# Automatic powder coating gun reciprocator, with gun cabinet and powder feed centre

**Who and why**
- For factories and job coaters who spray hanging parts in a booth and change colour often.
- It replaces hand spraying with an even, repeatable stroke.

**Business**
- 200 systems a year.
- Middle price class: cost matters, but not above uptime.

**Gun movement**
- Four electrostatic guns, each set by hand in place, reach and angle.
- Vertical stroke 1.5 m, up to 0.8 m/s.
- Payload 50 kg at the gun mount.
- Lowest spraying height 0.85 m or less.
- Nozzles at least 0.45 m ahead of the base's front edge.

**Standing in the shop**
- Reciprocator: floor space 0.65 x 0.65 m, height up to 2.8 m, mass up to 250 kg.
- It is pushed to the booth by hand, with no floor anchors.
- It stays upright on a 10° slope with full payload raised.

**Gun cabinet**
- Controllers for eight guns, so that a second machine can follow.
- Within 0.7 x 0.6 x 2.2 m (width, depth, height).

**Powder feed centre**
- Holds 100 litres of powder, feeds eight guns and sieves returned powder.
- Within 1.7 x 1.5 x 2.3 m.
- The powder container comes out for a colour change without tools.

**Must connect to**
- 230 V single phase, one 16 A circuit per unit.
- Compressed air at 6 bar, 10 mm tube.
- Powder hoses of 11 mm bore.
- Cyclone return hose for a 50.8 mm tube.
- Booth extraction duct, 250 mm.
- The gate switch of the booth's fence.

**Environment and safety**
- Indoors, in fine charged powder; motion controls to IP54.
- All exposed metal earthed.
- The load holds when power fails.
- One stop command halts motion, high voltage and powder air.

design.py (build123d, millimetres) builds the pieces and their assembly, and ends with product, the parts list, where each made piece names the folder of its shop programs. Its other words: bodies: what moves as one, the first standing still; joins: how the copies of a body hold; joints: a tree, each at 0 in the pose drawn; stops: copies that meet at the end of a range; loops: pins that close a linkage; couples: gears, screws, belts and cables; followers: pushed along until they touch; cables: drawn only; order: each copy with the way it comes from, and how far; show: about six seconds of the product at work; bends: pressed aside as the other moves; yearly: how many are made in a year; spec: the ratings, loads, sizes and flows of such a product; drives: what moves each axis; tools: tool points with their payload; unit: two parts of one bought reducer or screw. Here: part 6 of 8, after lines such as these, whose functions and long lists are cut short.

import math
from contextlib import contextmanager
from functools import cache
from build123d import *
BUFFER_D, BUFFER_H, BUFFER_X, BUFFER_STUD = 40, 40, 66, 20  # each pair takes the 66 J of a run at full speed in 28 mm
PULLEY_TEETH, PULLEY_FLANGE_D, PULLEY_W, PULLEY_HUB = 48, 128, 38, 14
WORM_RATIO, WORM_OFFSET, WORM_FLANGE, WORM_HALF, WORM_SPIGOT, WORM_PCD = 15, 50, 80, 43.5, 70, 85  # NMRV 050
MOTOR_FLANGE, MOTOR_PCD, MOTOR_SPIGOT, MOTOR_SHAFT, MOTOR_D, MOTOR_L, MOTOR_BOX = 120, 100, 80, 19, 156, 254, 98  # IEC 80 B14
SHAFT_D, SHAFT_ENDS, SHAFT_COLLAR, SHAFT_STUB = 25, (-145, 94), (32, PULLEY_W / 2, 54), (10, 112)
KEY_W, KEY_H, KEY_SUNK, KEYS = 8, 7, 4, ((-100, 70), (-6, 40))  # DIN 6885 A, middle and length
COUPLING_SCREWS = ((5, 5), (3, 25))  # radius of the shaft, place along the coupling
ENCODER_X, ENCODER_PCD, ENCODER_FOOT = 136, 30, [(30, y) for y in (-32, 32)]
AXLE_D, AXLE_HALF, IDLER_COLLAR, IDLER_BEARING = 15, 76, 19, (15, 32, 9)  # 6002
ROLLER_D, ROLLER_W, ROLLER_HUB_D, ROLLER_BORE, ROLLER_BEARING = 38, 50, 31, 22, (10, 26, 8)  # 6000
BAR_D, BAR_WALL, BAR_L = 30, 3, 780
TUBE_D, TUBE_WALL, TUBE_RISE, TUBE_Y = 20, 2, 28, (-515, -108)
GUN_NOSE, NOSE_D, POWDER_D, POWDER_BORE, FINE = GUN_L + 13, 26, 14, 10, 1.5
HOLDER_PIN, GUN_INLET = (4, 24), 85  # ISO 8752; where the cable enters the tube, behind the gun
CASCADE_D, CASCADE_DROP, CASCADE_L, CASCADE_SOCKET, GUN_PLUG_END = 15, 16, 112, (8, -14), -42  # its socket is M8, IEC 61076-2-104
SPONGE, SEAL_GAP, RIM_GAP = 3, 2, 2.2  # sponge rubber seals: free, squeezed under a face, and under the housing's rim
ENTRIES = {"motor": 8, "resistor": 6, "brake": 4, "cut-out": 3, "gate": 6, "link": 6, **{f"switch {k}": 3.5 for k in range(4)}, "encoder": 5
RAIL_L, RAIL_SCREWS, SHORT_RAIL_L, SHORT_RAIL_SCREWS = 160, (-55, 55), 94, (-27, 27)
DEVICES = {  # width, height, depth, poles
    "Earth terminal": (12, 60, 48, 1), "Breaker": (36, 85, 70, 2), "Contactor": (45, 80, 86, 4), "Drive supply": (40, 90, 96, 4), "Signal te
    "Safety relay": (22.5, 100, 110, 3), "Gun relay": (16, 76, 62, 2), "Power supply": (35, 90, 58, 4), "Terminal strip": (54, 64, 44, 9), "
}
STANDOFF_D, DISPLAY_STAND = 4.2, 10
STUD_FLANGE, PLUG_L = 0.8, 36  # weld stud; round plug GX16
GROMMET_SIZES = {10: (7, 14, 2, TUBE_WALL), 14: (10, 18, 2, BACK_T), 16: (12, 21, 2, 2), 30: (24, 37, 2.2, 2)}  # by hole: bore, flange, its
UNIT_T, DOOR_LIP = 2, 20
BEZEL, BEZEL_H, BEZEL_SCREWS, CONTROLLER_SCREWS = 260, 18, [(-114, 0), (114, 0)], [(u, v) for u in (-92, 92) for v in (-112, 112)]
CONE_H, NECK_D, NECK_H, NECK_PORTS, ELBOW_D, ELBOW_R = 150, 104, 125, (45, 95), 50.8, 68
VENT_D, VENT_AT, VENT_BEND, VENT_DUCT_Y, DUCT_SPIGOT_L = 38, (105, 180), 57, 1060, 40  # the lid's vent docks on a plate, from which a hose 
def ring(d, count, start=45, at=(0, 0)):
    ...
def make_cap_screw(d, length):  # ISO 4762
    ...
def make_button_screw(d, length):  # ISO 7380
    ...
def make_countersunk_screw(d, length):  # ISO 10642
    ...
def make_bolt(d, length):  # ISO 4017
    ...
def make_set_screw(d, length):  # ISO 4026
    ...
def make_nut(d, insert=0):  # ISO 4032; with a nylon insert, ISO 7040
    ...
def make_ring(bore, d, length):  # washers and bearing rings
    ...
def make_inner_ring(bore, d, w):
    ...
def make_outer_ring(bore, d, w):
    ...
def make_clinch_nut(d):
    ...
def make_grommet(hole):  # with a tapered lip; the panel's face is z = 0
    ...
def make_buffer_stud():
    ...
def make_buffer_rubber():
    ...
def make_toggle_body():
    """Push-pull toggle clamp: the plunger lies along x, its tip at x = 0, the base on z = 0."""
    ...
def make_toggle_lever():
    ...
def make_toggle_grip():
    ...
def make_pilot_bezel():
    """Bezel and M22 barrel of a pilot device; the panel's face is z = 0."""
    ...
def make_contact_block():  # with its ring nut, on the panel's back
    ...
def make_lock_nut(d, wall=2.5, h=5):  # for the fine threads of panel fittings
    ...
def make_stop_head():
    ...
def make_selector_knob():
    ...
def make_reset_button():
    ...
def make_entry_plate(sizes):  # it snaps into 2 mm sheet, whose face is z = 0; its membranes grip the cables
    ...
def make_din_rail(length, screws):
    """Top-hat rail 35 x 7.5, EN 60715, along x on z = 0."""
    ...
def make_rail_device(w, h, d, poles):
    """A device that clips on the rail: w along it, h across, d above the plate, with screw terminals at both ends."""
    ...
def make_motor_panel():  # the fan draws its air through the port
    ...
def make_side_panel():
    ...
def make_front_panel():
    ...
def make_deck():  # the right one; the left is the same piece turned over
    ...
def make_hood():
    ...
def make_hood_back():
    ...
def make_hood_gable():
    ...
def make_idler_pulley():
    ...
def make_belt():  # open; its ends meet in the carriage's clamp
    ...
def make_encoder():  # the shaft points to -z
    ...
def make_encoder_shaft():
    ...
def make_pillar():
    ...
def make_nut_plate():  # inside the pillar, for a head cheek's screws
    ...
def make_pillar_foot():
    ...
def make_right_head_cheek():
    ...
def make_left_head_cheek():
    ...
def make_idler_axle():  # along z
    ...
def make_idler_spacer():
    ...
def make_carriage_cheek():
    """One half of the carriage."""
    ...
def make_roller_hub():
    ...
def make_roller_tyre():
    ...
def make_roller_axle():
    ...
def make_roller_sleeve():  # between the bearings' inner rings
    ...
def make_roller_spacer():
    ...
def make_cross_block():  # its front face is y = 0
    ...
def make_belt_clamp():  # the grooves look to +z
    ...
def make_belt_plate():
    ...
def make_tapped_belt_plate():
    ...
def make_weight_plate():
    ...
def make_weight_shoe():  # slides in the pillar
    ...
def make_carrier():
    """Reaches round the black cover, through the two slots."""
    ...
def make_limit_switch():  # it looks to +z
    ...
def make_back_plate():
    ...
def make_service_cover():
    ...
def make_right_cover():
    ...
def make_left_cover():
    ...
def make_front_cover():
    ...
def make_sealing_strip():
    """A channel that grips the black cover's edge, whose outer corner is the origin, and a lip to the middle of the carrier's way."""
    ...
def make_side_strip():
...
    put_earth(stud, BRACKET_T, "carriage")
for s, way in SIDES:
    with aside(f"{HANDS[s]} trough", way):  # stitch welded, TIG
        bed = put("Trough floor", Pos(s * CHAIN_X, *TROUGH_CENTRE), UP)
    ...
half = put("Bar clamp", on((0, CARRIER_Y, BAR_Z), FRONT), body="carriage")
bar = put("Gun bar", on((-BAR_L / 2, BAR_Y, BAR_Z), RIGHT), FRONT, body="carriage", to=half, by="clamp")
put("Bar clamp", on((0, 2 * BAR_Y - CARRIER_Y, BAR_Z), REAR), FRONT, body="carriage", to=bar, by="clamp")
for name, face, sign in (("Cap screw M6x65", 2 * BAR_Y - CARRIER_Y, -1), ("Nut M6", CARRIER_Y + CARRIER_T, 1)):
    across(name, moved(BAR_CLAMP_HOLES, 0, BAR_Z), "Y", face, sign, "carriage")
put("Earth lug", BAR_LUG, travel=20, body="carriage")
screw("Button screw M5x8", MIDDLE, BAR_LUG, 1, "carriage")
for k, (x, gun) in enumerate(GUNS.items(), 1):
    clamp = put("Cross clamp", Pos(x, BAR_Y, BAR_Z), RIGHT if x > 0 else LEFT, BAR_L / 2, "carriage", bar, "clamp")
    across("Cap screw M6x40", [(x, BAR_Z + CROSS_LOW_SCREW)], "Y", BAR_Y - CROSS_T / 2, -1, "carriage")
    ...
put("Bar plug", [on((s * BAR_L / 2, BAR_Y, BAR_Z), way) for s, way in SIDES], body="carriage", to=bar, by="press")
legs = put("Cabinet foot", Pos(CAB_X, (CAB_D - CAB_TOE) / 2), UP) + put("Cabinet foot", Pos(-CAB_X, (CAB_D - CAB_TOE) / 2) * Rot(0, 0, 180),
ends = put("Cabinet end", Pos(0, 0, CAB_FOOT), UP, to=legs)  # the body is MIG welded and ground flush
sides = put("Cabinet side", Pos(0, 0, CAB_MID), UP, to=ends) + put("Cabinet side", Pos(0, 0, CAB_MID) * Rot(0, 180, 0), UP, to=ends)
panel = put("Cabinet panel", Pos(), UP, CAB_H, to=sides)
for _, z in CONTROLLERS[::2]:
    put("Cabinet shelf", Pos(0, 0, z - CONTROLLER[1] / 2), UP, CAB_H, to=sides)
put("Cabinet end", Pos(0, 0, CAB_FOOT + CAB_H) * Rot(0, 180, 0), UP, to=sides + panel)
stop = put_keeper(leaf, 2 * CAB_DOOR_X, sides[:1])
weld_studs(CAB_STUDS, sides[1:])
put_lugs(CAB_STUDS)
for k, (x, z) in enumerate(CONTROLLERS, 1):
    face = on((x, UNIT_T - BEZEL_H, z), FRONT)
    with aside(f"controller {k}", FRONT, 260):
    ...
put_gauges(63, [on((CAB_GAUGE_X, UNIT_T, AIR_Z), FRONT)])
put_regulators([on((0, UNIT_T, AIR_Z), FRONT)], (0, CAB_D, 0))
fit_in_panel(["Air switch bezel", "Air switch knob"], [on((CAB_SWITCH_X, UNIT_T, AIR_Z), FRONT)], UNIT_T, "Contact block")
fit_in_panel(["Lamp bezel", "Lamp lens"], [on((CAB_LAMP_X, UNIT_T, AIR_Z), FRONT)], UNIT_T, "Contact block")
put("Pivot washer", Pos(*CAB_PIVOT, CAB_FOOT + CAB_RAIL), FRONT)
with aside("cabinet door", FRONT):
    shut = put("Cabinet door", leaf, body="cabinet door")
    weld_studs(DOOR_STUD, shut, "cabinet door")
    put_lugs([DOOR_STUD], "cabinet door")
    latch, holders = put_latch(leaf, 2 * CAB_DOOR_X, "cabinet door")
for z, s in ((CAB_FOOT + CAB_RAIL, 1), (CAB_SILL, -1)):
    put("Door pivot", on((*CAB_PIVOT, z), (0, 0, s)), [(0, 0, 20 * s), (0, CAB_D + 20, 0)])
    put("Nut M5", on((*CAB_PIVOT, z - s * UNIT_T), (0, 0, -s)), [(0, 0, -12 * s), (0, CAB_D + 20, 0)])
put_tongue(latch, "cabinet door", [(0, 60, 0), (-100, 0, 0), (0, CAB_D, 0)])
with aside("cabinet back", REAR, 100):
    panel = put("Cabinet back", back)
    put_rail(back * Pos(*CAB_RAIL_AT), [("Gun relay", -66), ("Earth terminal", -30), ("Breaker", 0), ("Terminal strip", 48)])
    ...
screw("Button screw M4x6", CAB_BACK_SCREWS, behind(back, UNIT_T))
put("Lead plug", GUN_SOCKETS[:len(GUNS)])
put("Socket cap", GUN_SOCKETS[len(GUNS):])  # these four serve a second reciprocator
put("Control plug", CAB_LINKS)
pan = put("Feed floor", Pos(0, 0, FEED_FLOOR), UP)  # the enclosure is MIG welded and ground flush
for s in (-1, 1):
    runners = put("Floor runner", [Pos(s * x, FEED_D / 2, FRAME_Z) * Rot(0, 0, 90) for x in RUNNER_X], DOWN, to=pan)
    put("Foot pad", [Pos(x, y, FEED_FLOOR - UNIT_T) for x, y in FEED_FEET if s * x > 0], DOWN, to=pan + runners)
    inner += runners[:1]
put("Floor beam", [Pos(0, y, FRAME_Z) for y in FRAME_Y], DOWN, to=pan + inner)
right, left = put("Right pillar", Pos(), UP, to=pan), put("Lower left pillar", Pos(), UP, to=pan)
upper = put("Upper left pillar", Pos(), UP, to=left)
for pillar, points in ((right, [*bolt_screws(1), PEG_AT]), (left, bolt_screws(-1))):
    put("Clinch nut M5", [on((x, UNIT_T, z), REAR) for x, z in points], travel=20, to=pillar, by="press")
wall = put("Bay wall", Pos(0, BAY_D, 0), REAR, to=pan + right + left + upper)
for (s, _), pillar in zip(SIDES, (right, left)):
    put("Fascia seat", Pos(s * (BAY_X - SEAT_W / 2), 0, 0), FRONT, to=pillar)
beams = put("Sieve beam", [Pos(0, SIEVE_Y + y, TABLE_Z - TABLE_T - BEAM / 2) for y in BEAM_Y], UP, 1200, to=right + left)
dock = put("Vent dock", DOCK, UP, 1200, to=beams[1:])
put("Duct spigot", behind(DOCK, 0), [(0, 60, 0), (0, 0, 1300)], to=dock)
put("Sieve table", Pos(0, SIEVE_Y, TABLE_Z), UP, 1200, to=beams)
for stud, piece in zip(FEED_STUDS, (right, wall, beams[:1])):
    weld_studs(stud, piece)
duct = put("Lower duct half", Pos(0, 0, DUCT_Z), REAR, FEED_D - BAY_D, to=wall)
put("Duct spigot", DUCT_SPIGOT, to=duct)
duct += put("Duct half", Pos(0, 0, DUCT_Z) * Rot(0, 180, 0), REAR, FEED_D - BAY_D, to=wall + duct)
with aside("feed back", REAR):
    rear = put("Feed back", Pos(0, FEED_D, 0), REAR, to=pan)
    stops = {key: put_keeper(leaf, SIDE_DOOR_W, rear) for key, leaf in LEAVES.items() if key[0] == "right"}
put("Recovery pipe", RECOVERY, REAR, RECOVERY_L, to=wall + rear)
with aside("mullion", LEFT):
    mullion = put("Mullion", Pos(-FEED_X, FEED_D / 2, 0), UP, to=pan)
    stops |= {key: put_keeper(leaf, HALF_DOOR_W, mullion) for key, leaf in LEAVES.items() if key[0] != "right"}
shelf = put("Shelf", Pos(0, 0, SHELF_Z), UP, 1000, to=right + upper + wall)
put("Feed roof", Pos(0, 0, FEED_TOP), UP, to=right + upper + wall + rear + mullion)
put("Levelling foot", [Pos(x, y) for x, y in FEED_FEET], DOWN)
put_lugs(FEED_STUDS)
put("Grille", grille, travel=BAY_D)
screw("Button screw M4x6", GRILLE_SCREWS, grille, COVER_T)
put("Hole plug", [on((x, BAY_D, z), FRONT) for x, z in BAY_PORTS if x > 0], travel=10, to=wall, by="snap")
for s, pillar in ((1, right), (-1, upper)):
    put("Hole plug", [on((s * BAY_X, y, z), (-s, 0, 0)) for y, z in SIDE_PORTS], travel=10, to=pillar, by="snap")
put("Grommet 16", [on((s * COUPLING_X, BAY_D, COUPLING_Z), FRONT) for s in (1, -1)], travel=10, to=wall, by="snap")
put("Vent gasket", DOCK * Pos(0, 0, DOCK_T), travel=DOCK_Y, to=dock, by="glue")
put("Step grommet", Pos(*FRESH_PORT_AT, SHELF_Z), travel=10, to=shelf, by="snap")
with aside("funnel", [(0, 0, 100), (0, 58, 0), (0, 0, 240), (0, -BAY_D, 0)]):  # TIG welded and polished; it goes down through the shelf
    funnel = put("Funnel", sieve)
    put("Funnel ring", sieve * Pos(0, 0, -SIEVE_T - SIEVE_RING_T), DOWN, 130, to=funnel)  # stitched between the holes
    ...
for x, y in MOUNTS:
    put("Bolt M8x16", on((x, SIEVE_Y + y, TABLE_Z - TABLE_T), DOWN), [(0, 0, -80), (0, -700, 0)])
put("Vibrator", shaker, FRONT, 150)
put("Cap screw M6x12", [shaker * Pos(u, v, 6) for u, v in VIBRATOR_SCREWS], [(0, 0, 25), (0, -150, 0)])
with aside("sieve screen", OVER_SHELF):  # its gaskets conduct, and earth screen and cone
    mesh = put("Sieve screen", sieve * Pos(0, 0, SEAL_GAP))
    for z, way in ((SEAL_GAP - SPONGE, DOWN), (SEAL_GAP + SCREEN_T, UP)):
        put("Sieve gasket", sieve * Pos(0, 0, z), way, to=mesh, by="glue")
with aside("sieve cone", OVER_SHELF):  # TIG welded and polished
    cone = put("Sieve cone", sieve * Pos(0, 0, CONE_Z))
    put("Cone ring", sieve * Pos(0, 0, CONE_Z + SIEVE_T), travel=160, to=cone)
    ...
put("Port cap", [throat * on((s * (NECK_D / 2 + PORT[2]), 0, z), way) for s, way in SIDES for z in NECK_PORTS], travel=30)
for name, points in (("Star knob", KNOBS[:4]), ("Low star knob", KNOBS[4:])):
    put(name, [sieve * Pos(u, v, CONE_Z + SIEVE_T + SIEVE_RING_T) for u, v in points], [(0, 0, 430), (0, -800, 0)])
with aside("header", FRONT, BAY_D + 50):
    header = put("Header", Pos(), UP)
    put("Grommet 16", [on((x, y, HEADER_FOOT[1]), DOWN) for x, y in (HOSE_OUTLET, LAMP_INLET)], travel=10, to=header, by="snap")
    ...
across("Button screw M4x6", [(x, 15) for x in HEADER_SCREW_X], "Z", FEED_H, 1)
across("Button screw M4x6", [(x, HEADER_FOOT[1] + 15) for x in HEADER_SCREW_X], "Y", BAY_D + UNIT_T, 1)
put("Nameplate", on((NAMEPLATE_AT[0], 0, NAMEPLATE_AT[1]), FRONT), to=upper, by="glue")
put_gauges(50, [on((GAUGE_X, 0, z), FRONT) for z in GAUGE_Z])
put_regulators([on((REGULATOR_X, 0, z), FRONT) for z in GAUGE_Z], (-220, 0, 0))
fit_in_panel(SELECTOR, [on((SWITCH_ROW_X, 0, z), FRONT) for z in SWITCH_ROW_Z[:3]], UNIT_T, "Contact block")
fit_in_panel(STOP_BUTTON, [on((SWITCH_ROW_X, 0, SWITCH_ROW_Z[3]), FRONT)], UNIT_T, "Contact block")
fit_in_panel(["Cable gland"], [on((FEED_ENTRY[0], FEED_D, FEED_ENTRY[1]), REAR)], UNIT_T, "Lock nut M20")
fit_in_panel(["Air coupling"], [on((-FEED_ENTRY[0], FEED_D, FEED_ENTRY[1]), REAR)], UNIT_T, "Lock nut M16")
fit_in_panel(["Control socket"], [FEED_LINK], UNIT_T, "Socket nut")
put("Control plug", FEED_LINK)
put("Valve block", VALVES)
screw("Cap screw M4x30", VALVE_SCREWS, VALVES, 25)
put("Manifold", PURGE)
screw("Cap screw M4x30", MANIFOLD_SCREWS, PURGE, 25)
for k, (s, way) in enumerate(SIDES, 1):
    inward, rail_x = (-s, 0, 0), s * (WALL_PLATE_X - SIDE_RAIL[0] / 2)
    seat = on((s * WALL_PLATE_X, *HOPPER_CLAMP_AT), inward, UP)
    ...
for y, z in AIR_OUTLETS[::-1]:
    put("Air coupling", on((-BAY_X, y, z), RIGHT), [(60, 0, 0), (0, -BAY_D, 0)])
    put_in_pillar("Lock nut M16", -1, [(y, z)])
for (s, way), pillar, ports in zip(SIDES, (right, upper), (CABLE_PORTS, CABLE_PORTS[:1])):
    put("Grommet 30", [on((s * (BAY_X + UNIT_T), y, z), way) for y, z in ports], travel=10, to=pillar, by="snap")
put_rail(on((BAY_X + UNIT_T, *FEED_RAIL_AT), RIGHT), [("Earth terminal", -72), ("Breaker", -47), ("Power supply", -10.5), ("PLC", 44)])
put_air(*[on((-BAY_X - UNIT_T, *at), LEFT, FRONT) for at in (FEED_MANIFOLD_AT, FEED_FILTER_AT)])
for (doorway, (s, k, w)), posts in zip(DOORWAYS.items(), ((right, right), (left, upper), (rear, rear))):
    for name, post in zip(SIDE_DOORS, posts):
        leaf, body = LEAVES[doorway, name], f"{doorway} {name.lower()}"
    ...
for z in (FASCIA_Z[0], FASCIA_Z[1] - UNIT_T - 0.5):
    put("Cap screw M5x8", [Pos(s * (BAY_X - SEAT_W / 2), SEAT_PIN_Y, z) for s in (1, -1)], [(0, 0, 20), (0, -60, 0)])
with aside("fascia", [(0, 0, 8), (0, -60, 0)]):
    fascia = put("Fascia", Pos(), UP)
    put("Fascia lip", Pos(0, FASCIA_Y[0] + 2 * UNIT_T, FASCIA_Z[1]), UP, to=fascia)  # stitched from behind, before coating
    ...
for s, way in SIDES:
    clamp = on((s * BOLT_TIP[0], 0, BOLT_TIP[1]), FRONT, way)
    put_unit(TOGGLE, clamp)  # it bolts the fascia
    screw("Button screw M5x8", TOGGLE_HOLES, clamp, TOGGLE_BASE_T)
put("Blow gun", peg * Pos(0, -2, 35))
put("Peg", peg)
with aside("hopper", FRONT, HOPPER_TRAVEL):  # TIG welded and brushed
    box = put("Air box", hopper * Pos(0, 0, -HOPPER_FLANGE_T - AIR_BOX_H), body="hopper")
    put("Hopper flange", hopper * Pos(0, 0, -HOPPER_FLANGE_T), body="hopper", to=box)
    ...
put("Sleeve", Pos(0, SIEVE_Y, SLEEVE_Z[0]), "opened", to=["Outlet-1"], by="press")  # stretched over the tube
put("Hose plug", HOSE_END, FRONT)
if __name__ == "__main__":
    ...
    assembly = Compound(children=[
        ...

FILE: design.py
        *[place * piece for piece in [make_encoder_shaft()] for place in AT["Encoder shaft"]],  # Encoder shaft
        *[place * piece for piece in [make_encoder()] for place in AT["Encoder"]],  # Encoder
        *[place * piece for piece in [make_pillar_foot()] for place in AT["Pillar foot"]],  # Pillar foot
        *[place * piece for piece in [make_pillar()] for place in AT["Pillar"]],  # Pillar
        *[place * piece for piece in [make_buffer_stud()] for place in AT["Buffer stud"]],  # Buffer stud
        *[place * piece for piece in [make_buffer_rubber()] for place in AT["Buffer rubber"]],  # Buffer rubber
        *[place * piece for piece in [make_weight_plate()] for place in AT["Weight plate"]],  # Weight plate
        *[place * piece for piece in [make_belt_clamp()] for place in AT["Belt clamp"]],  # Belt clamp
        *[place * piece for piece in [make_tapped_belt_plate()] for place in AT["Tapped belt plate"]],  # Tapped belt plate
        *[place * piece for piece in [make_weight_shoe()] for place in AT["Weight shoe"]],  # Weight shoe
        *[place * piece for piece in [make_carriage_cheek()] for place in AT["Carriage cheek"]],  # Carriage cheek
        *[place * piece for piece in [make_roller_axle()] for place in AT["Roller axle"]],  # Roller axle
        *[place * piece for piece in [make_roller_spacer()] for place in AT["Roller spacer"]],  # Roller spacer
        *[place * piece for piece in [make_roller_hub()] for place in AT["Roller hub"]],  # Roller hub
        *[place * piece for piece in [make_roller_tyre()] for place in AT["Roller tyre"]],  # Roller tyre
        *[place * piece for piece in [make_outer_ring(*ROLLER_BEARING)] for place in AT["Outer ring 6000"]],  # Outer ring 6000
        *[place * piece for piece in [make_inner_ring(*ROLLER_BEARING)] for place in AT["Inner ring 6000"]],  # Inner ring 6000
        *[place * piece for piece in [make_roller_sleeve()] for place in AT["Roller sleeve"]],  # Roller sleeve
        *[place * piece for piece in [make_cross_block()] for place in AT["Cross block"]],  # Cross block
        *[place * piece for piece in [make_nut_plate()] for place in AT["Nut plate"]],  # Nut plate
        *[place * piece for piece in [make_right_head_cheek()] for place in AT["Right head cheek"]],  # Right head cheek
        *[place * piece for piece in [make_idler_pulley()] for place in AT["Idler pulley"]],  # Idler pulley
        *[place * piece for piece in [make_outer_ring(*IDLER_BEARING)] for place in AT["Outer ring 6002"]],  # Outer ring 6002
        *[place * piece for piece in [make_inner_ring(*IDLER_BEARING)] for place in AT["Inner ring 6002"]],  # Inner ring 6002
        *[place * piece for piece in [make_idler_axle()] for place in AT["Idler axle"]],  # Idler axle
        *[place * piece for piece in [make_idler_spacer()] for place in AT["Idler spacer"]],  # Idler spacer
        *[place * piece for piece in [make_left_head_cheek()] for place in AT["Left head cheek"]],  # Left head cheek
        *[place * piece for piece in [make_belt()] for place in AT["Belt"]],  # Belt
        *[place * piece for piece in [make_belt_plate()] for place in AT["Belt plate"]],  # Belt plate
        *[place * piece for piece in [make_cap()] for place in AT["Cap"]],  # Cap
        *[place * piece for piece in [make_back_plate()] for place in AT["Back plate"]],  # Back plate
        *[place * piece for piece in [make_grommet(14)] for place in AT["Grommet 14"]],  # Grommet 14
        *[place * piece for piece in [make_limit_switch()] for place in AT["Limit switch"]],  # Limit switch
        *[place * piece for piece in [make_front_cover()] for place in AT["Front cover"]],  # Front cover
        *[place * piece for piece in [make_sealing_strip()] for place in AT["Sealing strip"]],  # Sealing strip
        *[place * piece for piece in [make_side_strip()] for place in AT["Side strip"]],  # Side strip
        *[place * piece for piece in [make_service_cover()] for place in AT["Service cover"]],  # Service cover
        *[place * piece for piece in [make_carrier()] for place in AT["Carrier"]],  # Carrier
        *[place * piece for piece in [make_right_cover()] for place in AT["Right cover"]],  # Right cover
        *[place * piece for piece in [make_left_cover()] for place in AT["Left cover"]],  # Left cover
        *[place * piece for piece in [make_deck()] for place in AT["Deck"]],  # Deck
        *[place * piece for piece in [make_hood()] for place in AT["Hood"]],  # Hood
        *[place * piece for piece in [make_hood_back()] for place in AT["Hood back"]],  # Hood back
        *[place * piece for piece in [make_hood_gable()] for place in AT["Hood gable"]],  # Hood gable
        *[place * piece for piece in [make_side_panel()] for place in AT["Side panel"]],  # Side panel
        *[place * piece for piece in [make_front_panel()] for place in AT["Front panel"]],  # Front panel
        *[place * piece for piece in [make_motor_panel()] for place in AT["Motor panel"]],  # Motor panel
        *[place * piece for piece in [make_toggle_body()] for place in AT["Toggle body"]],  # Toggle body
        *[place * piece for piece in [make_toggle_lever()] for place in AT["Toggle lever"]],  # Toggle lever
        *[place * piece for piece in [make_toggle_grip()] for place in AT["Toggle grip"]],  # Toggle grip
        *[place * piece for piece in [make_mounting_plate()] for place in AT["Mounting plate"]],  # Mounting plate
        *[place * piece for piece in [make_inverter()] for place in AT["Inverter"]],  # Inverter
        *[place * piece for piece in [make_braking_resistor()] for place in AT["Braking resistor"]],  # Braking resistor
        *[place * piece for piece in [make_din_rail(RAIL_L, RAIL_SCREWS)] for place in AT["DIN rail"]],  # DIN rail
        *[place * piece for piece in [make_rail_device(*DEVICES["Earth terminal"])] for place in AT["Earth terminal"]],  # Earth terminal
        *[place * piece for piece in [make_rail_device(*DEVICES["Breaker"])] for place in AT["Breaker"]],  # Breaker
        *[place * piece for piece in [make_rail_device(*DEVICES["Power supply"])] for place in AT["Power supply"]],  # Power supply
        *[place * piece for piece in [make_rail_device(*DEVICES["Contactor"])] for place in AT["Contactor"]],  # Contactor
        *[place * piece for piece in [make_rail_device(*DEVICES["Drive supply"])] for place in AT["Drive supply"]],  # Drive supply
        *[place * piece for piece in [make_rail_device(*DEVICES["Signal terminals"])] for place in AT["Signal terminals"]],  # Signal terminals
        *[place * piece for piece in [make_rail_device(*DEVICES["Safety relay"])] for place in AT["Safety relay"]],  # Safety relay
        *[place * piece for piece in [make_rail_device(*DEVICES["Gun relay"])] for place in AT["Gun relay"]],  # Gun relay
        *[place * piece for piece in [make_din_rail(SHORT_RAIL_L, SHORT_RAIL_SCREWS)] for place in AT["Short rail"]],  # Short rail
        *[place * piece for piece in [make_rear_housing()] for place in AT["Rear housing"]],  # Rear housing
        *[place * piece for piece in [make_housing_seal()] for place in AT["Housing seal"]],  # Housing seal
        *[place * piece for piece in [make_housing_cover()] for place in AT["Housing cover"]],  # Housing cover
        *[place * piece for piece in [make_cover_gasket()] for place in AT["Cover gasket"]],  # Cover gasket
        *[place * piece for piece in [make_filter(28)] for place in AT["Filter fan"]],  # Filter fan
        *[place * piece for piece in [make_filter(10)] for place in AT["Outlet filter"]],  # Outlet filter
        *[place * piece for piece in [make_entry_plate(ENTRIES.values())] for place in AT["Cable entry"]],  # Cable entry
        *[place * piece for piece in [make_display_pane()] for place in AT["Display pane"]],  # Display pane
        *[place * piece for piece in [make_cable_clip()] for place in AT["Cable clip"]],  # Cable clip
        *[place * piece for piece in [make_pilot_bezel()] for place in AT["Reset bezel"]],  # Reset bezel
        *[place * piece for piece in [make_reset_button()] for place in AT["Reset button"]],  # Reset button
        *[place * piece for piece in [make_display()] for place in AT["Display"]],  # Display
        *[place * piece for piece in [make_control_board()] for place in AT["Control board"]],  # Control board
        *[place * piece for piece in [make_keypad()] for place in AT["Keypad"]],  # Keypad
        *[place * piece for piece in [make_pilot_bezel()] for place in AT["Stop bezel"]],  # Stop bezel
        *[place * piece for piece in [make_stop_head()] for place in AT["Stop head"]],  # Stop head
        *[place * piece for piece in [make_contact_block()] for place in AT["Contact block"]],  # Contact block
        *[place * piece for piece in [make_pilot_bezel()] for place in AT["Selector bezel"]],  # Selector bezel
        *[place * piece for piece in [make_selector_knob()] for place in AT["Selector knob"]],  # Selector knob
        *[place * piece for piece in [make_chain_bracket()] for place in AT["Chain bracket"]],  # Chain bracket
        *[place * piece for piece in [make_trough_floor()] for place in AT["Trough floor"]],  # Trough floor
        *[place * piece for piece in [make_trough_inner_side()] for place in AT["Trough inner side"]],  # Trough inner side
        *[place * piece for piece in [make_trough_outer_side()] for place in AT["Trough outer side"]],  # Trough outer side
        *[place * piece for piece in [make_chain_fixed_end()] for place in AT["Chain fixed end"]],  # Chain fixed end
        *[place * piece for piece in [make_chain_link()] for place in AT["Chain link"]],  # Chain link
        *[place * piece for piece in [make_chain_moving_end()] for place in AT["Chain moving end"]],  # Chain moving end
        *[place * piece for piece in [make_bar_clamp()] for place in AT["Bar clamp"]],  # Bar clamp
        *[place * piece for piece in [make_gun_bar()] for place in AT["Gun bar"]],  # Gun bar
        *[place * piece for piece in [make_cross_clamp()] for place in AT["Cross clamp"]],  # Cross clamp
        *[place * piece for piece in [make_gun_body()] for place in AT["Gun body"]],  # Gun body
        *[place * piece for piece in [make_powder_tube()] for place in AT["Powder tube"]],  # Powder tube
        *[place * piece for piece in [make_gun_holder()] for place in AT["Gun holder"]],  # Gun holder
        *[place * piece for piece in [make_cascade()] for place in AT["Cascade"]],  # Cascade
        *[place * piece for piece in [make_gun_plug()] for place in AT["Gun plug"]],  # Gun plug
        *[place * piece for piece in [make_air_nipple()] for place in AT["Air nipple"]],  # Air nipple
        *[place * piece for piece in [make_potting()] for place in AT["Potting"]],  # Potting
        *[place * piece for piece in [make_ring(20, 24, 2.4)] for place in AT["Nose seal"]],  # Nose seal
        *[place * piece for piece in [make_electrode_holder()] for place in AT["Electrode holder"]],  # Electrode holder
        *[place * piece for piece in [make_electrode()] for place in AT["Electrode"]],  # Electrode
        *[place * piece for piece in [make_nozzle()] for place in AT["Nozzle"]],  # Nozzle
        *[place * piece for piece in [make_nozzle_nut()] for place in AT["Nozzle nut"]],  # Nozzle nut
        *[place * piece for piece in [make_gun_tube()] for place in AT["Gun tube"]],  # Gun tube
        *[place * piece for piece in [make_ring(2.4, *HOLDER_PIN)] for place in AT["Spring pin"]],  # Spring pin
        *[place * piece for piece in [make_tube_grommet()] for place in AT["Tube grommet"]],  # Tube grommet
        *[place * piece for piece in [make_tube_plug(TUBE_D, TUBE_WALL, 5.4)] for place in AT["Tube plug"]],  # Tube plug
        *[place * piece for piece in [make_tube_plug(BAR_D, BAR_WALL)] for place in AT["Bar plug"]],  # Bar plug
        *[place * piece for piece in [make_cabinet_foot()] for place in AT["Cabinet foot"]],  # Cabinet foot
        *[place * piece for piece in [make_cabinet_end()] for place in AT["Cabinet end"]],  # Cabinet end
        *[place * piece for piece in [make_cabinet_side()] for place in AT["Cabinet side"]],  # Cabinet side

        *[place * piece for piece in [make_cabinet_panel()] for place in AT["Cabinet panel"]],  # Cabinet panel
        *[place * piece for piece in [make_cabinet_shelf()] for place in AT["Cabinet shelf"]],  # Cabinet shelf
        *[place * piece for piece in [make_latch_keeper()] for place in AT["Latch keeper"]],  # Latch keeper
        *[place * piece for piece in [make_door_stop()] for place in AT["Door stop"]],  # Door stop
        *[place * piece for piece in [make_controller_bezel()] for place in AT["Controller bezel"]],  # Controller bezel
        *[place * piece for piece in [make_controller()] for place in AT["Controller"]],  # Controller
        *[place * piece for piece in [make_controller_keypad()] for place in AT["Controller keypad"]],  # Controller keypad
        *[place * piece for piece in [make_controller_display()] for place in AT["Controller display"]],  # Controller display
        *[place * piece for piece in [make_ring(4.3, 8, BEZEL_H - UNIT_T)] for place in AT["Bezel spacer"]],  # Bezel spacer
        *[place * piece for piece in [make_gauge(63)] for place in AT["Gauge 63"]],  # Gauge 63
        *[place * piece for piece in [make_dial(63)] for place in AT["Dial 63"]],  # Dial 63
        *[place * piece for piece in [make_regulator()] for place in AT["Regulator"]],  # Regulator
        *[place * piece for piece in [make_regulator_nut()] for place in AT["Regulator nut"]],  # Regulator nut
        *[place * piece for piece in [make_pilot_bezel()] for place in AT["Air switch bezel"]],  # Air switch bezel
        *[place * piece for piece in [make_selector_knob()] for place in AT["Air switch knob"]],  # Air switch knob
        *[place * piece for piece in [make_pilot_bezel()] for place in AT["Lamp bezel"]],  # Lamp bezel
        *[place * piece for piece in [make_lamp_lens()] for place in AT["Lamp lens"]],  # Lamp lens
        *[place * piece for piece in [make_ring(6.4, 12, 2)] for place in AT["Pivot washer"]],  # Pivot washer
        *[place * piece for piece in [make_cabinet_door()] for place in AT["Cabinet door"]],  # Cabinet door
        *[place * piece for piece in [make_door_latch()] for place in AT["Door latch"]],  # Door latch
        *[place * piece for piece in [make_latch_spindle()] for place in AT["Latch spindle"]],  # Latch spindle
        *[place * piece for piece in [make_door_pivot()] for place in AT["Door pivot"]],  # Door pivot
        *[place * piece for piece in [make_latch_tongue()] for place in AT["Latch tongue"]],  # Latch tongue
        *[place * piece for piece in [make_flange_screw()] for place in AT["Flange screw"]],  # Flange screw
        *[place * piece for piece in [make_cabinet_back()] for place in AT["Cabinet back"]],  # Cabinet back
        *[place * piece for piece in [make_rail_device(*DEVICES["Terminal strip"])] for place in AT["Terminal strip"]],  # Terminal strip
        *[place * piece for piece in [make_entry_plate([8] * 12)] for place in AT["Tube entry"]],  # Tube entry
        *[place * piece for piece in [make_manifold()] for place in AT["Manifold"]],  # Manifold
        *[place * piece for piece in [make_air_filter()] for place in AT["Air filter"]],  # Air filter
        *[place * piece for piece in [make_air_coupling()] for place in AT["Air coupling"]],  # Air coupling
        *[place * piece for piece in [make_feed_floor()] for place in AT["Feed floor"]],  # Feed floor
        *[place * piece for piece in [make_foot_pad()] for place in AT["Foot pad"]],  # Foot pad
        *[place * piece for piece in [make_floor_runner()] for place in AT["Floor runner"]],  # Floor runner
        *[place * piece for piece in [make_floor_beam()] for place in AT["Floor beam"]],  # Floor beam
        *[place * piece for piece in [make_right_pillar()] for place in AT["Right pillar"]],  # Right pillar
        *[place * piece for piece in [make_lower_left_pillar()] for place in AT["Lower left pillar"]],  # Lower left pillar
        *[place * piece for piece in [make_upper_left_pillar()] for place in AT["Upper left pillar"]],  # Upper left pillar
        *[place * piece for piece in [make_bay_wall()] for place in AT["Bay wall"]],  # Bay wall
        *[place * piece for piece in [make_grille()] for place in AT["Grille"]],  # Grille
        *[place * piece for piece in [make_hole_plug()] for place in AT["Hole plug"]],  # Hole plug
        *[place * piece for piece in [make_valve_block()] for place in AT["Valve block"]],  # Valve block
        *[place * piece for piece in [make_side_rail()] for place in AT["Side rail"]],  # Side rail
        *[place * piece for piece in [make_rail_end()] for place in AT["Rail end"]],  # Rail end
        *[place * piece for piece in [make_wall_plate()] for place in AT["Wall plate"]],  # Wall plate
        *[place * piece for piece in [make_rail_foot()] for place in AT["Rail foot"]],  # Rail foot
        *[place * piece for piece in [make_rail_stay()] for place in AT["Rail stay"]],  # Rail stay
        *[place * piece for piece in [make_coupling_box()] for place in AT["Coupling box"]],  # Coupling box
        *[place * piece for piece in [make_coupling_plate()] for place in AT["Coupling plate"]],  # Coupling plate
        *[place * piece for piece in [make_clamp_post()] for place in AT["Clamp post"]],  # Clamp post
        *[place * piece for piece in [make_post_plate()] for place in AT["Post plate"]],  # Post plate
        *[place * piece for piece in [make_swing_base()] for place in AT["Swing base"]],  # Swing base
        *[place * piece for piece in [make_swing_handle()] for place in AT["Swing handle"]],  # Swing handle
        *[place * piece for piece in [make_swing_grip()] for place in AT["Swing grip"]],  # Swing grip
        *[place * piece for piece in [make_swing_link()] for place in AT["Swing link"]],  # Swing link
        *[place * piece for piece in [make_swing_arm()] for place in AT["Swing arm"]],  # Swing arm
        *[place * piece for piece in [make_swing_spindle()] for place in AT["Swing spindle"]],  # Swing spindle
        *[place * piece for piece in [make_swing_pad()] for place in AT["Swing pad"]],  # Swing pad
        *[place * piece for piece in [make_air_coupling()] for place in AT["Quick coupling"]],  # Quick coupling
        *[place * piece for piece in [make_hopper_guide()] for place in AT["Hopper guide"]],  # Hopper guide
        *[place * piece for piece in [make_fascia_seat()] for place in AT["Fascia seat"]],  # Fascia seat
        *[place * piece for piece in [make_sieve_beam()] for place in AT["Sieve beam"]],  # Sieve beam
        *[place * piece for piece in [make_sieve_table()] for place in AT["Sieve table"]],  # Sieve table
        *[place * piece for piece in [make_duct_half()] for place in AT["Duct half"]],  # Duct half
        *[place * piece for piece in [make_lower_duct_half()] for place in AT["Lower duct half"]],  # Lower duct half
        *[place * piece for piece in [make_duct_spigot()] for place in AT["Duct spigot"]],  # Duct spigot
        *[place * piece for piece in [make_vent_dock()] for place in AT["Vent dock"]],  # Vent dock
        *[place * piece for piece in [make_recovery_pipe()] for place in AT["Recovery pipe"]],  # Recovery pipe
        *[place * piece for piece in [make_mullion()] for place in AT["Mullion"]],  # Mullion
        *[place * piece for piece in [make_step_grommet()] for place in AT["Step grommet"]],  # Step grommet
        *[place * piece for piece in [make_ring(VENT_D - 8, VENT_D + 18, SPONGE)] for place in AT["Vent gasket"]],  # Vent gasket
        *[place * piece for piece in [make_feed_back()] for place in AT["Feed back"]],  # Feed back
        *[place * piece for piece in [make_funnel()] for place in AT["Funnel"]],  # Funnel
        *[place * piece for piece in [make_funnel_ring()] for place in AT["Funnel ring"]],  # Funnel ring
        *[place * piece for piece in [make_cone_ring()] for place in AT["Cone ring"]],  # Cone ring
        *[place * piece for piece in [make_sieve_gasket()] for place in AT["Sieve gasket"]],  # Sieve gasket
        *[place * piece for piece in [make_cradle()] for place in AT["Cradle"]],  # Cradle
        *[place * piece for piece in [make_outlet()] for place in AT["Outlet"]],  # Outlet
        *[place * piece for piece in [make_sieve_mount()] for place in AT["Sieve mount"]],  # Sieve mount
        *[place * piece for piece in [make_vibrator()] for place in AT["Vibrator"]],  # Vibrator
        *[place * piece for piece in [make_shelf()] for place in AT["Shelf"]],  # Shelf
        *[place * piece for piece in [make_feed_roof()] for place in AT["Feed roof"]],  # Feed roof
        *[place * piece for piece in [make_levelling_foot()] for place in AT["Levelling foot"]],  # Levelling foot
        *[place * piece for piece in [make_sieve_screen()] for place in AT["Sieve screen"]],  # Sieve screen
        *[place * piece for piece in [make_sieve_cone()] for place in AT["Sieve cone"]],  # Sieve cone
        *[place * piece for piece in [make_sieve_neck()] for place in AT["Sieve neck"]],  # Sieve neck
        *[place * piece for piece in [make_neck_lid()] for place in AT["Neck lid"]],  # Neck lid
        *[place * piece for piece in [make_elbow(ELBOW_D, ELBOW_R)] for place in AT["Elbow"]],  # Elbow
        *[place * piece for piece in [make_neck_port()] for place in AT["Neck port"]],  # Neck port
        *[place * piece for piece in [make_star_knob(50)] for place in AT["Star knob"]],  # Star knob
        *[place * piece for piece in [make_star_knob(16)] for place in AT["Low star knob"]],  # Low star knob
        *[place * piece for piece in [make_port_cap()] for place in AT["Port cap"]],  # Port cap
        *[place * piece for piece in [make_header()] for place in AT["Header"]],  # Header
        *[place * piece for piece in [make_grommet(16)] for place in AT["Grommet 16"]],  # Grommet 16
        *[place * piece for piece in [make_bay_lamp()] for place in AT["Bay lamp"]],  # Bay lamp
        *[place * piece for piece in [make_screen_plate()] for place in AT["Screen plate"]],  # Screen plate
        *[place * piece for piece in [make_touch_panel()] for place in AT["Touch panel"]],  # Touch panel
        *[place * piece for piece in [make_touch_glass()] for place in AT["Touch glass"]],  # Touch glass
        *[place * piece for piece in [make_nameplate()] for place in AT["Nameplate"]],  # Nameplate
        *[place * piece for piece in [make_gauge(50)] for place in AT["Gauge 50"]],  # Gauge 50
        *[place * piece for piece in [make_dial(50)] for place in AT["Dial 50"]],  # Dial 50
        *[place * piece for piece in [make_grommet(30)] for place in AT["Grommet 30"]],  # Grommet 30
        *[place * piece for piece in [make_rail_device(*DEVICES["PLC"])] for place in AT["PLC"]],  # PLC
        *[place * piece for piece in [make_lower_side_door()] for place in AT["Lower side door"]],  # Lower side door
        *[place * piece for piece in [make_hinge_half(1, -1)] for place in AT["Right pin half"]],  # Right pin half
        *[place * piece for piece in [make_hinge_half(1, 1)] for place in AT["Right socket half"]],  # Right socket half
        *[place * piece for piece in [make_upper_side_door()] for place in AT["Upper side door"]],  # Upper side door
        *[place * piece for piece in [make_lower_half_door()] for place in AT["Lower half door"]],  # Lower half door
        *[place * piece for piece in [make_upper_half_door()] for place in AT["Upper half door"]],  # Upper half door
        *[place * piece for piece in [make_hinge_half(-1, -1)] for place in AT["Left pin half"]],  # Left pin half
        *[place * piece for piece in [make_hinge_half(-1, 1)] for place in AT["Left socket half"]],  # Left socket half
        *[place * piece for piece in [make_fascia()] for place in AT["Fascia"]],  # Fascia
        *[place * piece for piece in [make_fascia_lip()] for place in AT["Fascia lip"]],  # Fascia lip
        *[place * piece for piece in [make_hatch()] for place in AT["Hatch"]],  # Hatch
        *[place * piece for piece in [make_fixed_leaf()] for place in AT["Fixed leaf"]],  # Fixed leaf
        *[place * piece for piece in [make_moving_leaf()] for place in AT["Moving leaf"]],  # Moving leaf
        *[place * piece for piece in [make_blow_gun()] for place in AT["Blow gun"]],  # Blow gun
        *[place * piece for piece in [make_peg()] for place in AT["Peg"]],  # Peg
        *[place * piece for piece in [make_air_box()] for place in AT["Air box"]],  # Air box
        *[place * piece for piece in [make_plate_rib()] for place in AT["Plate rib"]],  # Plate rib
        *[place * piece for piece in [make_air_restrictor()] for place in AT["Air restrictor"]],  # Air restrictor
        *[place * piece for piece in [make_relief_valve()] for place in AT["Relief valve"]],  # Relief valve
        *[place * piece for piece in [make_ring(5.3, 25, 1.5)] for place in AT["Wide washer"]],  # Wide washer
        *[place * piece for piece in [make_hose_plug()] for place in AT["Hose plug"]],  # Hose plug
        *[place * piece for piece in [make_hopper_flange()] for place in AT["Hopper flange"]],  # Hopper flange
        *[place * piece for piece in [make_castor_fork()] for place in AT["Castor fork"]],  # Castor fork
        *[place * piece for piece in [make_castor_wheel()] for place in AT["Castor wheel"]],  # Castor wheel
        *[place * piece for piece in [make_fluidising_plate()] for place in AT["Fluidising plate"]],  # Fluidising plate
        *[place * piece for piece in [make_hopper_half()] for place in AT["Hopper half"]],  # Hopper half
        *[place * piece for piece in [make_clamp_ramp()] for place in AT["Clamp ramp"]],  # Clamp ramp
        *[place * piece for piece in [make_hopper_catch()] for place in AT["Hopper catch"]],  # Hopper catch
        *[place * piece for piece in [make_catch_lever()] for place in AT["Catch lever"]],  # Catch lever
        *[place * piece for piece in [make_catch_bail()] for place in AT["Catch bail"]],  # Catch bail
        *[place * piece for piece in [make_hopper_lid()] for place in AT["Hopper lid"]],  # Hopper lid
        *[place * piece for piece in [make_lid_gasket()] for place in AT["Lid gasket"]],  # Lid gasket
        *[place * piece for piece in [make_filler_plug()] for place in AT["Filler plug"]],  # Filler plug
        *[place * piece for piece in [make_elbow(VENT_D, VENT_BEND)] for place in AT["Vent elbow"]],  # Vent elbow
        *[place * piece for piece in [make_vent_spigot()] for place in AT["Vent spigot"]],  # Vent spigot
        *[place * piece for piece in [make_sleeve()] for place in AT["Sleeve"]],  # Sleeve
        *[place * piece for piece in [make_catch_hook()] for place in AT["Catch hook"]],  # Catch hook
        *[place * piece for piece in [make_handle_post()] for place in AT["Handle post"]],  # Handle post
        *[place * piece for piece in [make_lid_handle()] for place in AT["Lid handle"]],  # Lid handle
        *[place * piece for piece in [make_powder_pump()] for place in AT["Powder pump"]],  # Powder pump
        *[place * piece for piece in [make_pump_nipple()] for place in AT["Pump nipple"]],  # Pump nipple
        *[place * piece for piece in [make_blanking_plug()] for place in AT["Blanking plug"]],  # Blanking plug
        *[place * piece for piece in [make_level_probe()] for place in AT["Level probe"]],  # Level probe
        *[place * piece for piece in [make_bolt(6, 16)] for place in AT["Bolt M6x16"]],  # Bolt M6x16

        *[place * piece for piece in [make_bolt(6, 20)] for place in AT["Bolt M6x20"]],  # Bolt M6x20
        *[place * piece for piece in [make_bolt(8, 16)] for place in AT["Bolt M8x16"]],  # Bolt M8x16
        *[place * piece for piece in [make_bolt(12, 30)] for place in AT["Bolt M12x30"]],  # Bolt M12x30
        *[place * piece for piece in [make_bolt(12, 35)] for place in AT["Bolt M12x35"]],  # Bolt M12x35
        *[place * piece for piece in [make_button_screw(4, 5)] for place in AT["Button screw M4x5"]],  # Button screw M4x5
        *[place * piece for piece in [make_button_screw(4, 6)] for place in AT["Button screw M4x6"]],  # Button screw M4x6
        *[place * piece for piece in [make_button_screw(4, 22)] for place in AT["Button screw M4x22"]],  # Button screw M4x22
        *[place * piece for piece in [make_button_screw(5, 6)] for place in AT["Button screw M5x6"]],  # Button screw M5x6
        *[place * piece for piece in [make_button_screw(5, 8)] for place in AT["Button screw M5x8"]],  # Button screw M5x8
        *[place * piece for piece in [make_button_screw(5, 10)] for place in AT["Button screw M5x10"]],  # Button screw M5x10
        *[place * piece for piece in [make_button_screw(5, 12)] for place in AT["Button screw M5x12"]],  # Button screw M5x12
        *[place * piece for piece in [make_button_screw(5, 16)] for place in AT["Button screw M5x16"]],  # Button screw M5x16
        *[place * piece for piece in [make_button_screw(6, 8)] for place in AT["Button screw M6x8"]],  # Button screw M6x8
        *[place * piece for piece in [make_cap_screw(3, 8)] for place in AT["Cap screw M3x8"]],  # Cap screw M3x8
        *[place * piece for piece in [make_cap_screw(4, 8)] for place in AT["Cap screw M4x8"]],  # Cap screw M4x8
        *[place * piece for piece in [make_cap_screw(4, 30)] for place in AT["Cap screw M4x30"]],  # Cap screw M4x30
        *[place * piece for piece in [make_cap_screw(5, 8)] for place in AT["Cap screw M5x8"]],  # Cap screw M5x8
        *[place * piece for piece in [make_cap_screw(5, 25)] for place in AT["Cap screw M5x25"]],  # Cap screw M5x25
        *[place * piece for piece in [make_cap_screw(6, 12)] for place in AT["Cap screw M6x12"]],  # Cap screw M6x12
        *[place * piece for piece in [make_cap_screw(6, 16)] for place in AT["Cap screw M6x16"]],  # Cap screw M6x16
        *[place * piece for piece in [make_cap_screw(6, 20)] for place in AT["Cap screw M6x20"]],  # Cap screw M6x20
        *[place * piece for piece in [make_button_screw(6, 30)] for place in AT["Button screw M6x30"]],  # Button screw M6x30
        *[place * piece for piece in [make_cap_screw(6, 40)] for place in AT["Cap screw M6x40"]],  # Cap screw M6x40
        *[place * piece for piece in [make_cap_screw(6, 60)] for place in AT["Cap screw M6x60"]],  # Cap screw M6x60
        *[place * piece for piece in [make_cap_screw(6, 65)] for place in AT["Cap screw M6x65"]],  # Cap screw M6x65
        *[place * piece for piece in [make_cap_screw(8, 20)] for place in AT["Cap screw M8x20"]],  # Cap screw M8x20
        *[place * piece for piece in [make_cap_screw(8, 30)] for place in AT["Cap screw M8x30"]],  # Cap screw M8x30
        *[place * piece for piece in [make_cap_screw(8, 80)] for place in AT["Cap screw M8x80"]],  # Cap screw M8x80
        *[place * piece for piece in [make_cap_screw(8, 100)] for place in AT["Cap screw M8x100"]],  # Cap screw M8x100
        *[place * piece for piece in [make_clinch_nut(4)] for place in AT["Clinch nut M4"]],  # Clinch nut M4
        *[place * piece for piece in [make_clinch_nut(5)] for place in AT["Clinch nut M5"]],  # Clinch nut M5
        *[place * piece for piece in [make_clinch_nut(6)] for place in AT["Clinch nut M6"]],  # Clinch nut M6
        *[place * piece for piece in [make_countersunk_screw(4, 12)] for place in AT["Countersunk screw M4x12"]],  # Countersunk screw M4x12
        *[place * piece for piece in [make_nut(10, 3)] for place in AT["Lock nut M10"]],  # Lock nut M10
        *[place * piece for piece in [make_lock_nut(14)] for place in AT["Lock nut M14"]],  # Lock nut M14
        *[place * piece for piece in [make_lock_nut(16)] for place in AT["Lock nut M16"]],  # Lock nut M16
        *[place * piece for piece in [make_lock_nut(20)] for place in AT["Lock nut M20"]],  # Lock nut M20
        *[place * piece for piece in [make_lock_nut(42)] for place in AT["Lock nut M42"]],  # Lock nut M42
        *[place * piece for piece in [make_lock_nut(54)] for place in AT["Lock nut M54"]],  # Lock nut M54
        *[place * piece for piece in [make_nut(4)] for place in AT["Nut M4"]],  # Nut M4
        *[place * piece for piece in [make_nut(5)] for place in AT["Nut M5"]],  # Nut M5
        *[place * piece for piece in [make_nut(6)] for place in AT["Nut M6"]],  # Nut M6
        *[place * piece for piece in [make_nut(8)] for place in AT["Nut M8"]],  # Nut M8
        *[place * piece for piece in [make_nut(10)] for place in AT["Nut M10"]],  # Nut M10
        *[place * piece for piece in [make_set_screw(4, 8)] for place in AT["Set screw M4x8"]],  # Set screw M4x8
        *[place * piece for piece in [make_set_screw(6, 6)] for place in AT["Set screw M6x6"]],  # Set screw M6x6
        *[place * piece for piece in [make_set_screw(6, 10)] for place in AT["Set screw M6x10"]],  # Set screw M6x10
        *[place * piece for piece in [make_ring(3, STANDOFF_D, 10)] for place in AT["Standoff M3x10"]],  # Standoff M3x10
        *[place * piece for piece in [make_ring(3, STANDOFF_D, 22)] for place in AT["Standoff M3x22"]],  # Standoff M3x22
        *[place * piece for piece in [make_ring(6.4, 12, 1.6)] for place in AT["Washer M6"]],  # Washer M6
        *[place * piece for piece in [make_ring(13, 24, 2.5)] for place in AT["Washer M12"]],  # Washer M12
    ])


def made(material, finish, *names):
    return {name: {"folder": name.lower().replace(" ", "_"), "material": material, "finish": finish} for name in names}


def bought(what, material, finish, grams=None, **words):
    return {"bought": what, "material": material, "finish": finish, **({"grams": grams} if grams else {}), **words}


def thread(male, d, pitch, start, end):
    return {"male": male, "d": d, "pitch": pitch, "from": xyz((0, 0, start) if isinstance(start, (int, float)) else start), "to": xyz((0, 0, end) if isinstance(end, (int, float)) else end)}


STANDARDS = {"Cap screw": "ISO4762", "Button screw": "ISO7380", "Countersunk screw": "ISO10642", "Bolt": "ISO4017", "Set screw": "ISO4026", "Nut": "ISO4032", "Washer": "ISO7089", "Clinch nut": "CLINCH", "Standoff": "STANDOFF"}
STEEL, SHEET, STAINLESS, ALUMINIUM = "mild steel S235", "steel DC01", "stainless steel 304", "aluminium 6061-T6"
BLACK, YELLOW, GREY, ZINC = "black paint", "#f9a50a paint", "#a4a8aa paint", "zinc steel"
MOTOR = "three-phase induction motor, frame 80 B14, 0.75 kW, 1400 rpm, 230 V in delta, 3.3 A, with a compact spring-applied brake 7 N m, 24 V 0.75 A"
REDUCER = "worm gearbox NMRV 050, 15:1, input 80 B14, bore 25"
BEARING_UNIT = "two-bolt flange bearing, series 205, bore 25, with set screw"
ENCODER = "incremental encoder 40 mm, 1024 pulses, 24 V, shaft 6"
CHAIN = "cable chain 29 x 42, pitch 37, 32 links that snap open, with swivelling end brackets"
PUSH_CLAMP = "push-pull toggle clamp, 1.4 kN, stroke 32"
SWING_CLAMP = "swing-arm toggle clamp, outward acting, 1 kN, with spindle M8 and rubber pad"
DRAW_LATCH = "weld-on draw latch with wire bail, 140 long, stainless"
BUFFER_NAME = "cellular polyurethane buffer 40 x 40, 40 J at 28 mm, stud M8 x 20"
STOP_NAME, SELECTOR_NAME = "emergency stop head 22 mm, latching, mushroom 40", "selector switch head 22 mm, two positions"
LATCH_NAME = "flush swing-handle cabinet latch 36 x 120, quarter turn, locked by its folded handle"
BARREL = [thread(True, 22, 1.5, 0, -12)]

PIECES = {
    **{name: {"bought": f"{STANDARDS[name.rsplit(' ', 1)[0]]} {name.split()[-1]}", "finish": ZINC} for name in AT if name.rsplit(" ", 1)[0] in STANDARDS},
    **{f"{race} ring {size}": {"bought": f"BEARING {size}"} for race in ("Inner", "Outer") for size in (6000, 6002)},
    **{f"Lock nut M{d}": bought(f"lock nut M{d}x1.5", "brass", "chrome", threads=[thread(False, d, FINE, 0, 5)]) for d in (14, 16, 20, 30, 42, 54) if f"Lock nut M{d}" in AT},
    **{f"Key 8x7x{length}": bought(f"parallel key DIN 6885 A 8x7x{length}", "steel", "steel") for _, length in KEYS},
    "Lock nut M10": {"bought": "ISO7040 M10"},
    # Reciprocator, made
    **made(STEEL, BLACK, "Plinth", "Wheel rib", "Ballast plate", "Lock plate", "Base floor", "Reducer cheek", "Bearing cheek", "Base side", "Base front", "Base rear", "Cap", "Back plate", "Weight plate", "Carrier", "Chain bracket"),
    **made(SHEET, BLACK, "Deck", "Hood", "Hood back", "Hood gable", "Side panel", "Front panel", "Motor panel", "Front cover", "Trough floor", "Trough inner side", "Trough outer side"),
    **made(SHEET, YELLOW, "Right cover", "Left cover", "Service cover", "Rear housing", "Housing cover"),
    **made(STEEL, GREY, "Pillar", "Pillar foot"),
    **made(STEEL, ZINC, "Right head cheek", "Left head cheek", "Carriage cheek", "Encoder bracket", "Mounting plate", "Belt plate", "Tapped belt plate", "Cross block", "Nut plate"),
    **made(STEEL, "blackened steel", "Roller sleeve", "Roller spacer", "Idler spacer"),
    **made("steel C45", "blackened steel", "Drive shaft", "Roller axle"),
    **made("alloy steel 42CrMo4", "blackened steel", "Idler axle"),
    **made(ALUMINIUM, "aluminium", "Roller hub", "Belt clamp", "Gun bar", "Bar clamp", "Cross clamp", "Gun tube"),
    **made("TPU", "#d9a441 plastic", "Roller tyre"),
    **made("acetal (POM)", "white plastic", "Weight shoe", "Powder tube"),
    **made("acetal (POM)", "black plastic", "Nozzle", "Nozzle nut"),
    **made("PA6", "#f9a50a plastic", "Gun body"),
    **made("PA6-GF30", "black plastic", "Gun holder"),
    **made("FR4", "green", "Control board"),
    # Reciprocator, bought
    "Wheel": bought("nylon wheel 63 x 28, bore 12, 150 kg", "PA6", "white plastic"),
    "Wheel axle": bought("shoulder screw ISO 7379 12 x 30, M10", "steel", "blackened steel", threads=[thread(True, 10, 1.5, 0, -16)]),
    "Toggle body": bought(PUSH_CLAMP, "steel", ZINC),
    "Toggle lever": bought(PUSH_CLAMP, "steel", ZINC),
    "Toggle grip": bought(PUSH_CLAMP, "PVC", "#d8231b plastic"),
    "Motor housing": bought(MOTOR, "aluminium", "#3b5d8a paint", 9900, threads=[thread(False, 6, 1, (x, y, 0), (x, y, -12)) for x, y in ring(MOTOR_PCD, 4)]),
    "Motor cowl": bought(MOTOR, "steel", "#3b5d8a paint", 285),
    "Motor shaft": bought(MOTOR, "steel", "steel", 855),
    "Reducer housing": bought(REDUCER, "aluminium", "#3b5d8a paint", 2200, threads=[thread(False, 8, 1.25, (s * WORM_HALF, y, z), (s * (WORM_HALF - 14), y, z)) for s in (1, -1) for y, z in ring(WORM_PCD, 4)]),
    "Worm": bought(REDUCER, "steel", "steel", 400),
    "Worm wheel": bought(REDUCER, "bronze", "bronze", 1000),
    "Bearing housing": bought(BEARING_UNIT, "cast iron", "#2f5a46 paint", 490),
    "Bearing insert": bought(BEARING_UNIT, "steel", "steel", 125, threads=[thread(False, 6, 1, (0, 16.85, 31.5), (0, SHAFT_D / 2, 31.5))]),
    "Coupling": bought("bellows coupling 25 x 30, bores 10 and 6", "aluminium", "aluminium", 25, threads=[thread(False, 4, 0.7, (0, 12.5, z), (0, r, z)) for r, z in COUPLING_SCREWS]),
    "Encoder": bought(ENCODER, "aluminium", "dark grey paint", 100, threads=[thread(False, 3, 0.5, (x, y, 0), (x, y, 7)) for x, y in ring(ENCODER_PCD, 3, 90)]),
    "Encoder shaft": bought(ENCODER, "steel", "steel", 15),
    "Drive pulley": bought("flanged timing pulley HTD 8M, 48 teeth, for belts 30 wide, bore 25 with keyway", "aluminium", "aluminium", threads=[thread(False, 6, 1, (-PULLEY_W / 2 - PULLEY_HUB / 2, -23, 0), (-PULLEY_W / 2 - PULLEY_HUB / 2, -SHAFT_D / 2, 0))]),
    "Idler pulley": bought("flanged timing idler HTD 8M, 48 teeth, for belts 30 wide, with seats 32 M7", "aluminium", "aluminium"),
    "Belt": bought("open timing belt HTD 8M, 30 wide, polyurethane with steel cords", "rubber", "black rubber", 950, flexible=True),
    "Buffer stud": bought(BUFFER_NAME, "steel", ZINC, threads=[thread(True, 8, 1.25, 0, -BUFFER_STUD)]),
    "Buffer rubber": bought(BUFFER_NAME, "rubber", "black rubber"),
    "Sealing strip": bought("edge trim with a sealing lip at its side, EPDM, by the metre", "rubber", "black rubber"),
    "Side strip": bought("edge trim with a sealing lip over its nose, EPDM, by the metre", "rubber", "black rubber"),
    "Housing seal": bought("self-adhesive sponge strip, EPDM, 3 thick, by the metre", "foam", "white rubber"),
    "Cover gasket": bought("self-adhesive sponge gasket, EPDM, 3 thick, cut to size", "foam", "black rubber"),
    "Cable entry": bought("snap-in membrane entry plate, IP65, 13 cables, for a hole 140 x 22", "rubber", "black rubber"),
    "Filter fan": bought("snap-in filter fan 80 x 80, 24 V 2 W, 12 m3/h, IP54, with gasket and plug", "ABS", "grey plastic", 120),
    "Outlet filter": bought("snap-in outlet filter 80 x 80, IP54, with gasket", "ABS", "grey plastic"),
    "Display pane": bought("self-adhesive display window 108 x 76", "PC", "clear"),
    "Cable clip": bought("self-adhesive flat cable clip, 32 wide, that snaps open", "PA6", "black plastic"),
    "Limit switch": bought("inductive proximity switch 24 V PNP NC, range 5 mm", "PA6", "#e8a317 plastic", 40),
    "Inverter": bought("frequency inverter 230 V single phase, 0.75 kW, 4.2 A, with brake chopper, brake relay, fan and RS-485", "ABS", "dark grey plastic", 900),
    "Braking resistor": bought("braking resistor 150 ohm 400 W, potted in aluminium, IP65, with thermal cut-out", "aluminium", "aluminium", 900),
    "DIN rail": bought("top-hat rail 35 x 7.5, 160 long", "steel", ZINC),
    "Short rail": bought("top-hat rail 35 x 7.5, 94 long", "steel", ZINC),
    "Drive supply": bought("power supply 230 V to 24 V DC 2.5 A, for a top-hat rail", "PC", "grey plastic", 300),
    "Safety relay": bought("emergency stop safety relay 24 V 2 W, manual reset, three contacts 6 A, for a top-hat rail", "PA6", "#f2c500 plastic", 190),
    "Signal terminals": bought("three-tier terminal blocks 24 V, twelve ways, for a top-hat rail", "PA6", "grey plastic", 80),
    "Weld stud": bought("weld stud ISO 13918 M5 x 10, stainless", STAINLESS, "stainless steel", threads=[thread(True, 5, 0.8, 10, STUD_FLANGE)]),
    "Breaker": bought("circuit breaker 230 V, two poles, C10, for a top-hat rail", "PA6", "white plastic", 220),
    "Contactor": bought("contactor 9 A, coil 24 V DC, for a top-hat rail", "PA6", "grey plastic", 330),
    "Power supply": bought("power supply 230 V to 24 V DC 1.5 A, for a top-hat rail", "PC", "grey plastic", 130),
    "Earth terminal": bought("earth terminal block 4 mm2, for a top-hat rail", "PA6", "#8fbf26 plastic", 35),
    "Earth lug": bought("ring cable lug M5, 2.5 mm2", "copper", "tin"),
    "Display": bought("graphic LCD module 128 x 64, 5 V, ST7920", "FR4", "#2d4f9e plastic", 70),
    "Keypad": bought("membrane keypad 4 x 2, self-adhesive", "PET", "dark grey plastic", 10),
    "Stop bezel": bought(STOP_NAME, "zinc", "chrome", 30, threads=BARREL),
    "Stop head": bought(STOP_NAME, "PA6", "#d8231b plastic", 15),
    "Selector bezel": bought(SELECTOR_NAME, "zinc", "chrome", 30, threads=BARREL),
    "Selector knob": bought(SELECTOR_NAME, "PA6", "black plastic", 8),
    "Reset bezel": bought("push button head 22 mm, blue", "zinc", "chrome", 30, threads=BARREL),
    "Reset button": bought("push button head 22 mm, blue", "PA6", "#1d5fc4 plastic"),
    "Contact block": bought("contact block with ring nut for 22 mm heads, two poles, 230 V 10 A", "PA6", "dark grey plastic", 30, threads=[thread(False, 22, FINE, 0, 13)]),
    "Cable gland": bought("cable gland M20x1.5, for 6 to 12 mm", "PA6", "black plastic", threads=[thread(True, 20, FINE, 0, -10)]),
    **{name: bought(f"panel socket GX16, {poles} poles, 4 A", "zinc", "chrome", 12, threads=[thread(True, 16, 1, 0, -14), thread(True, 16, 1, 8, 2)]) for name, poles in (("Gun socket", 4), ("Control socket", 8))},
    **{name: bought(f"keyed cable plug GX16, {poles} poles, 4 A, with cord grip", "zinc", "chrome", 20, threads=[thread(False, 16, 1, 3, 8)]) for name, poles in (("Lead plug", 4), ("Control plug", 8))},
    "Gun plug": bought("keyed cable plug M8, 4 poles, 4 A, moulded on its lead", "PA6", "black plastic", threads=[thread(False, 8, 1, CASCADE_SOCKET[1] + 6, CASCADE_SOCKET[1])]),
    "Socket cap": bought("screw-on dust cap for a socket GX16", "zinc", "chrome", threads=[thread(False, 16, 1, 3, 8)]),
    "Socket nut": bought("thin nut M16x1, of the socket", "brass", "chrome", threads=[thread(False, 16, 1, 0, 2.5)]),
    **{f"Grommet {d}": bought(f"snap-in rubber grommet, hole {d}, bore {bore}, panel {t}", "rubber", "black rubber") for d, (bore, *_, t) in GROMMET_SIZES.items() if f"Grommet {d}" in AT},
    "Tube grommet": bought("slit snap-in rubber grommet, hole 10, bore 7, panel 2", "rubber", "black rubber"),
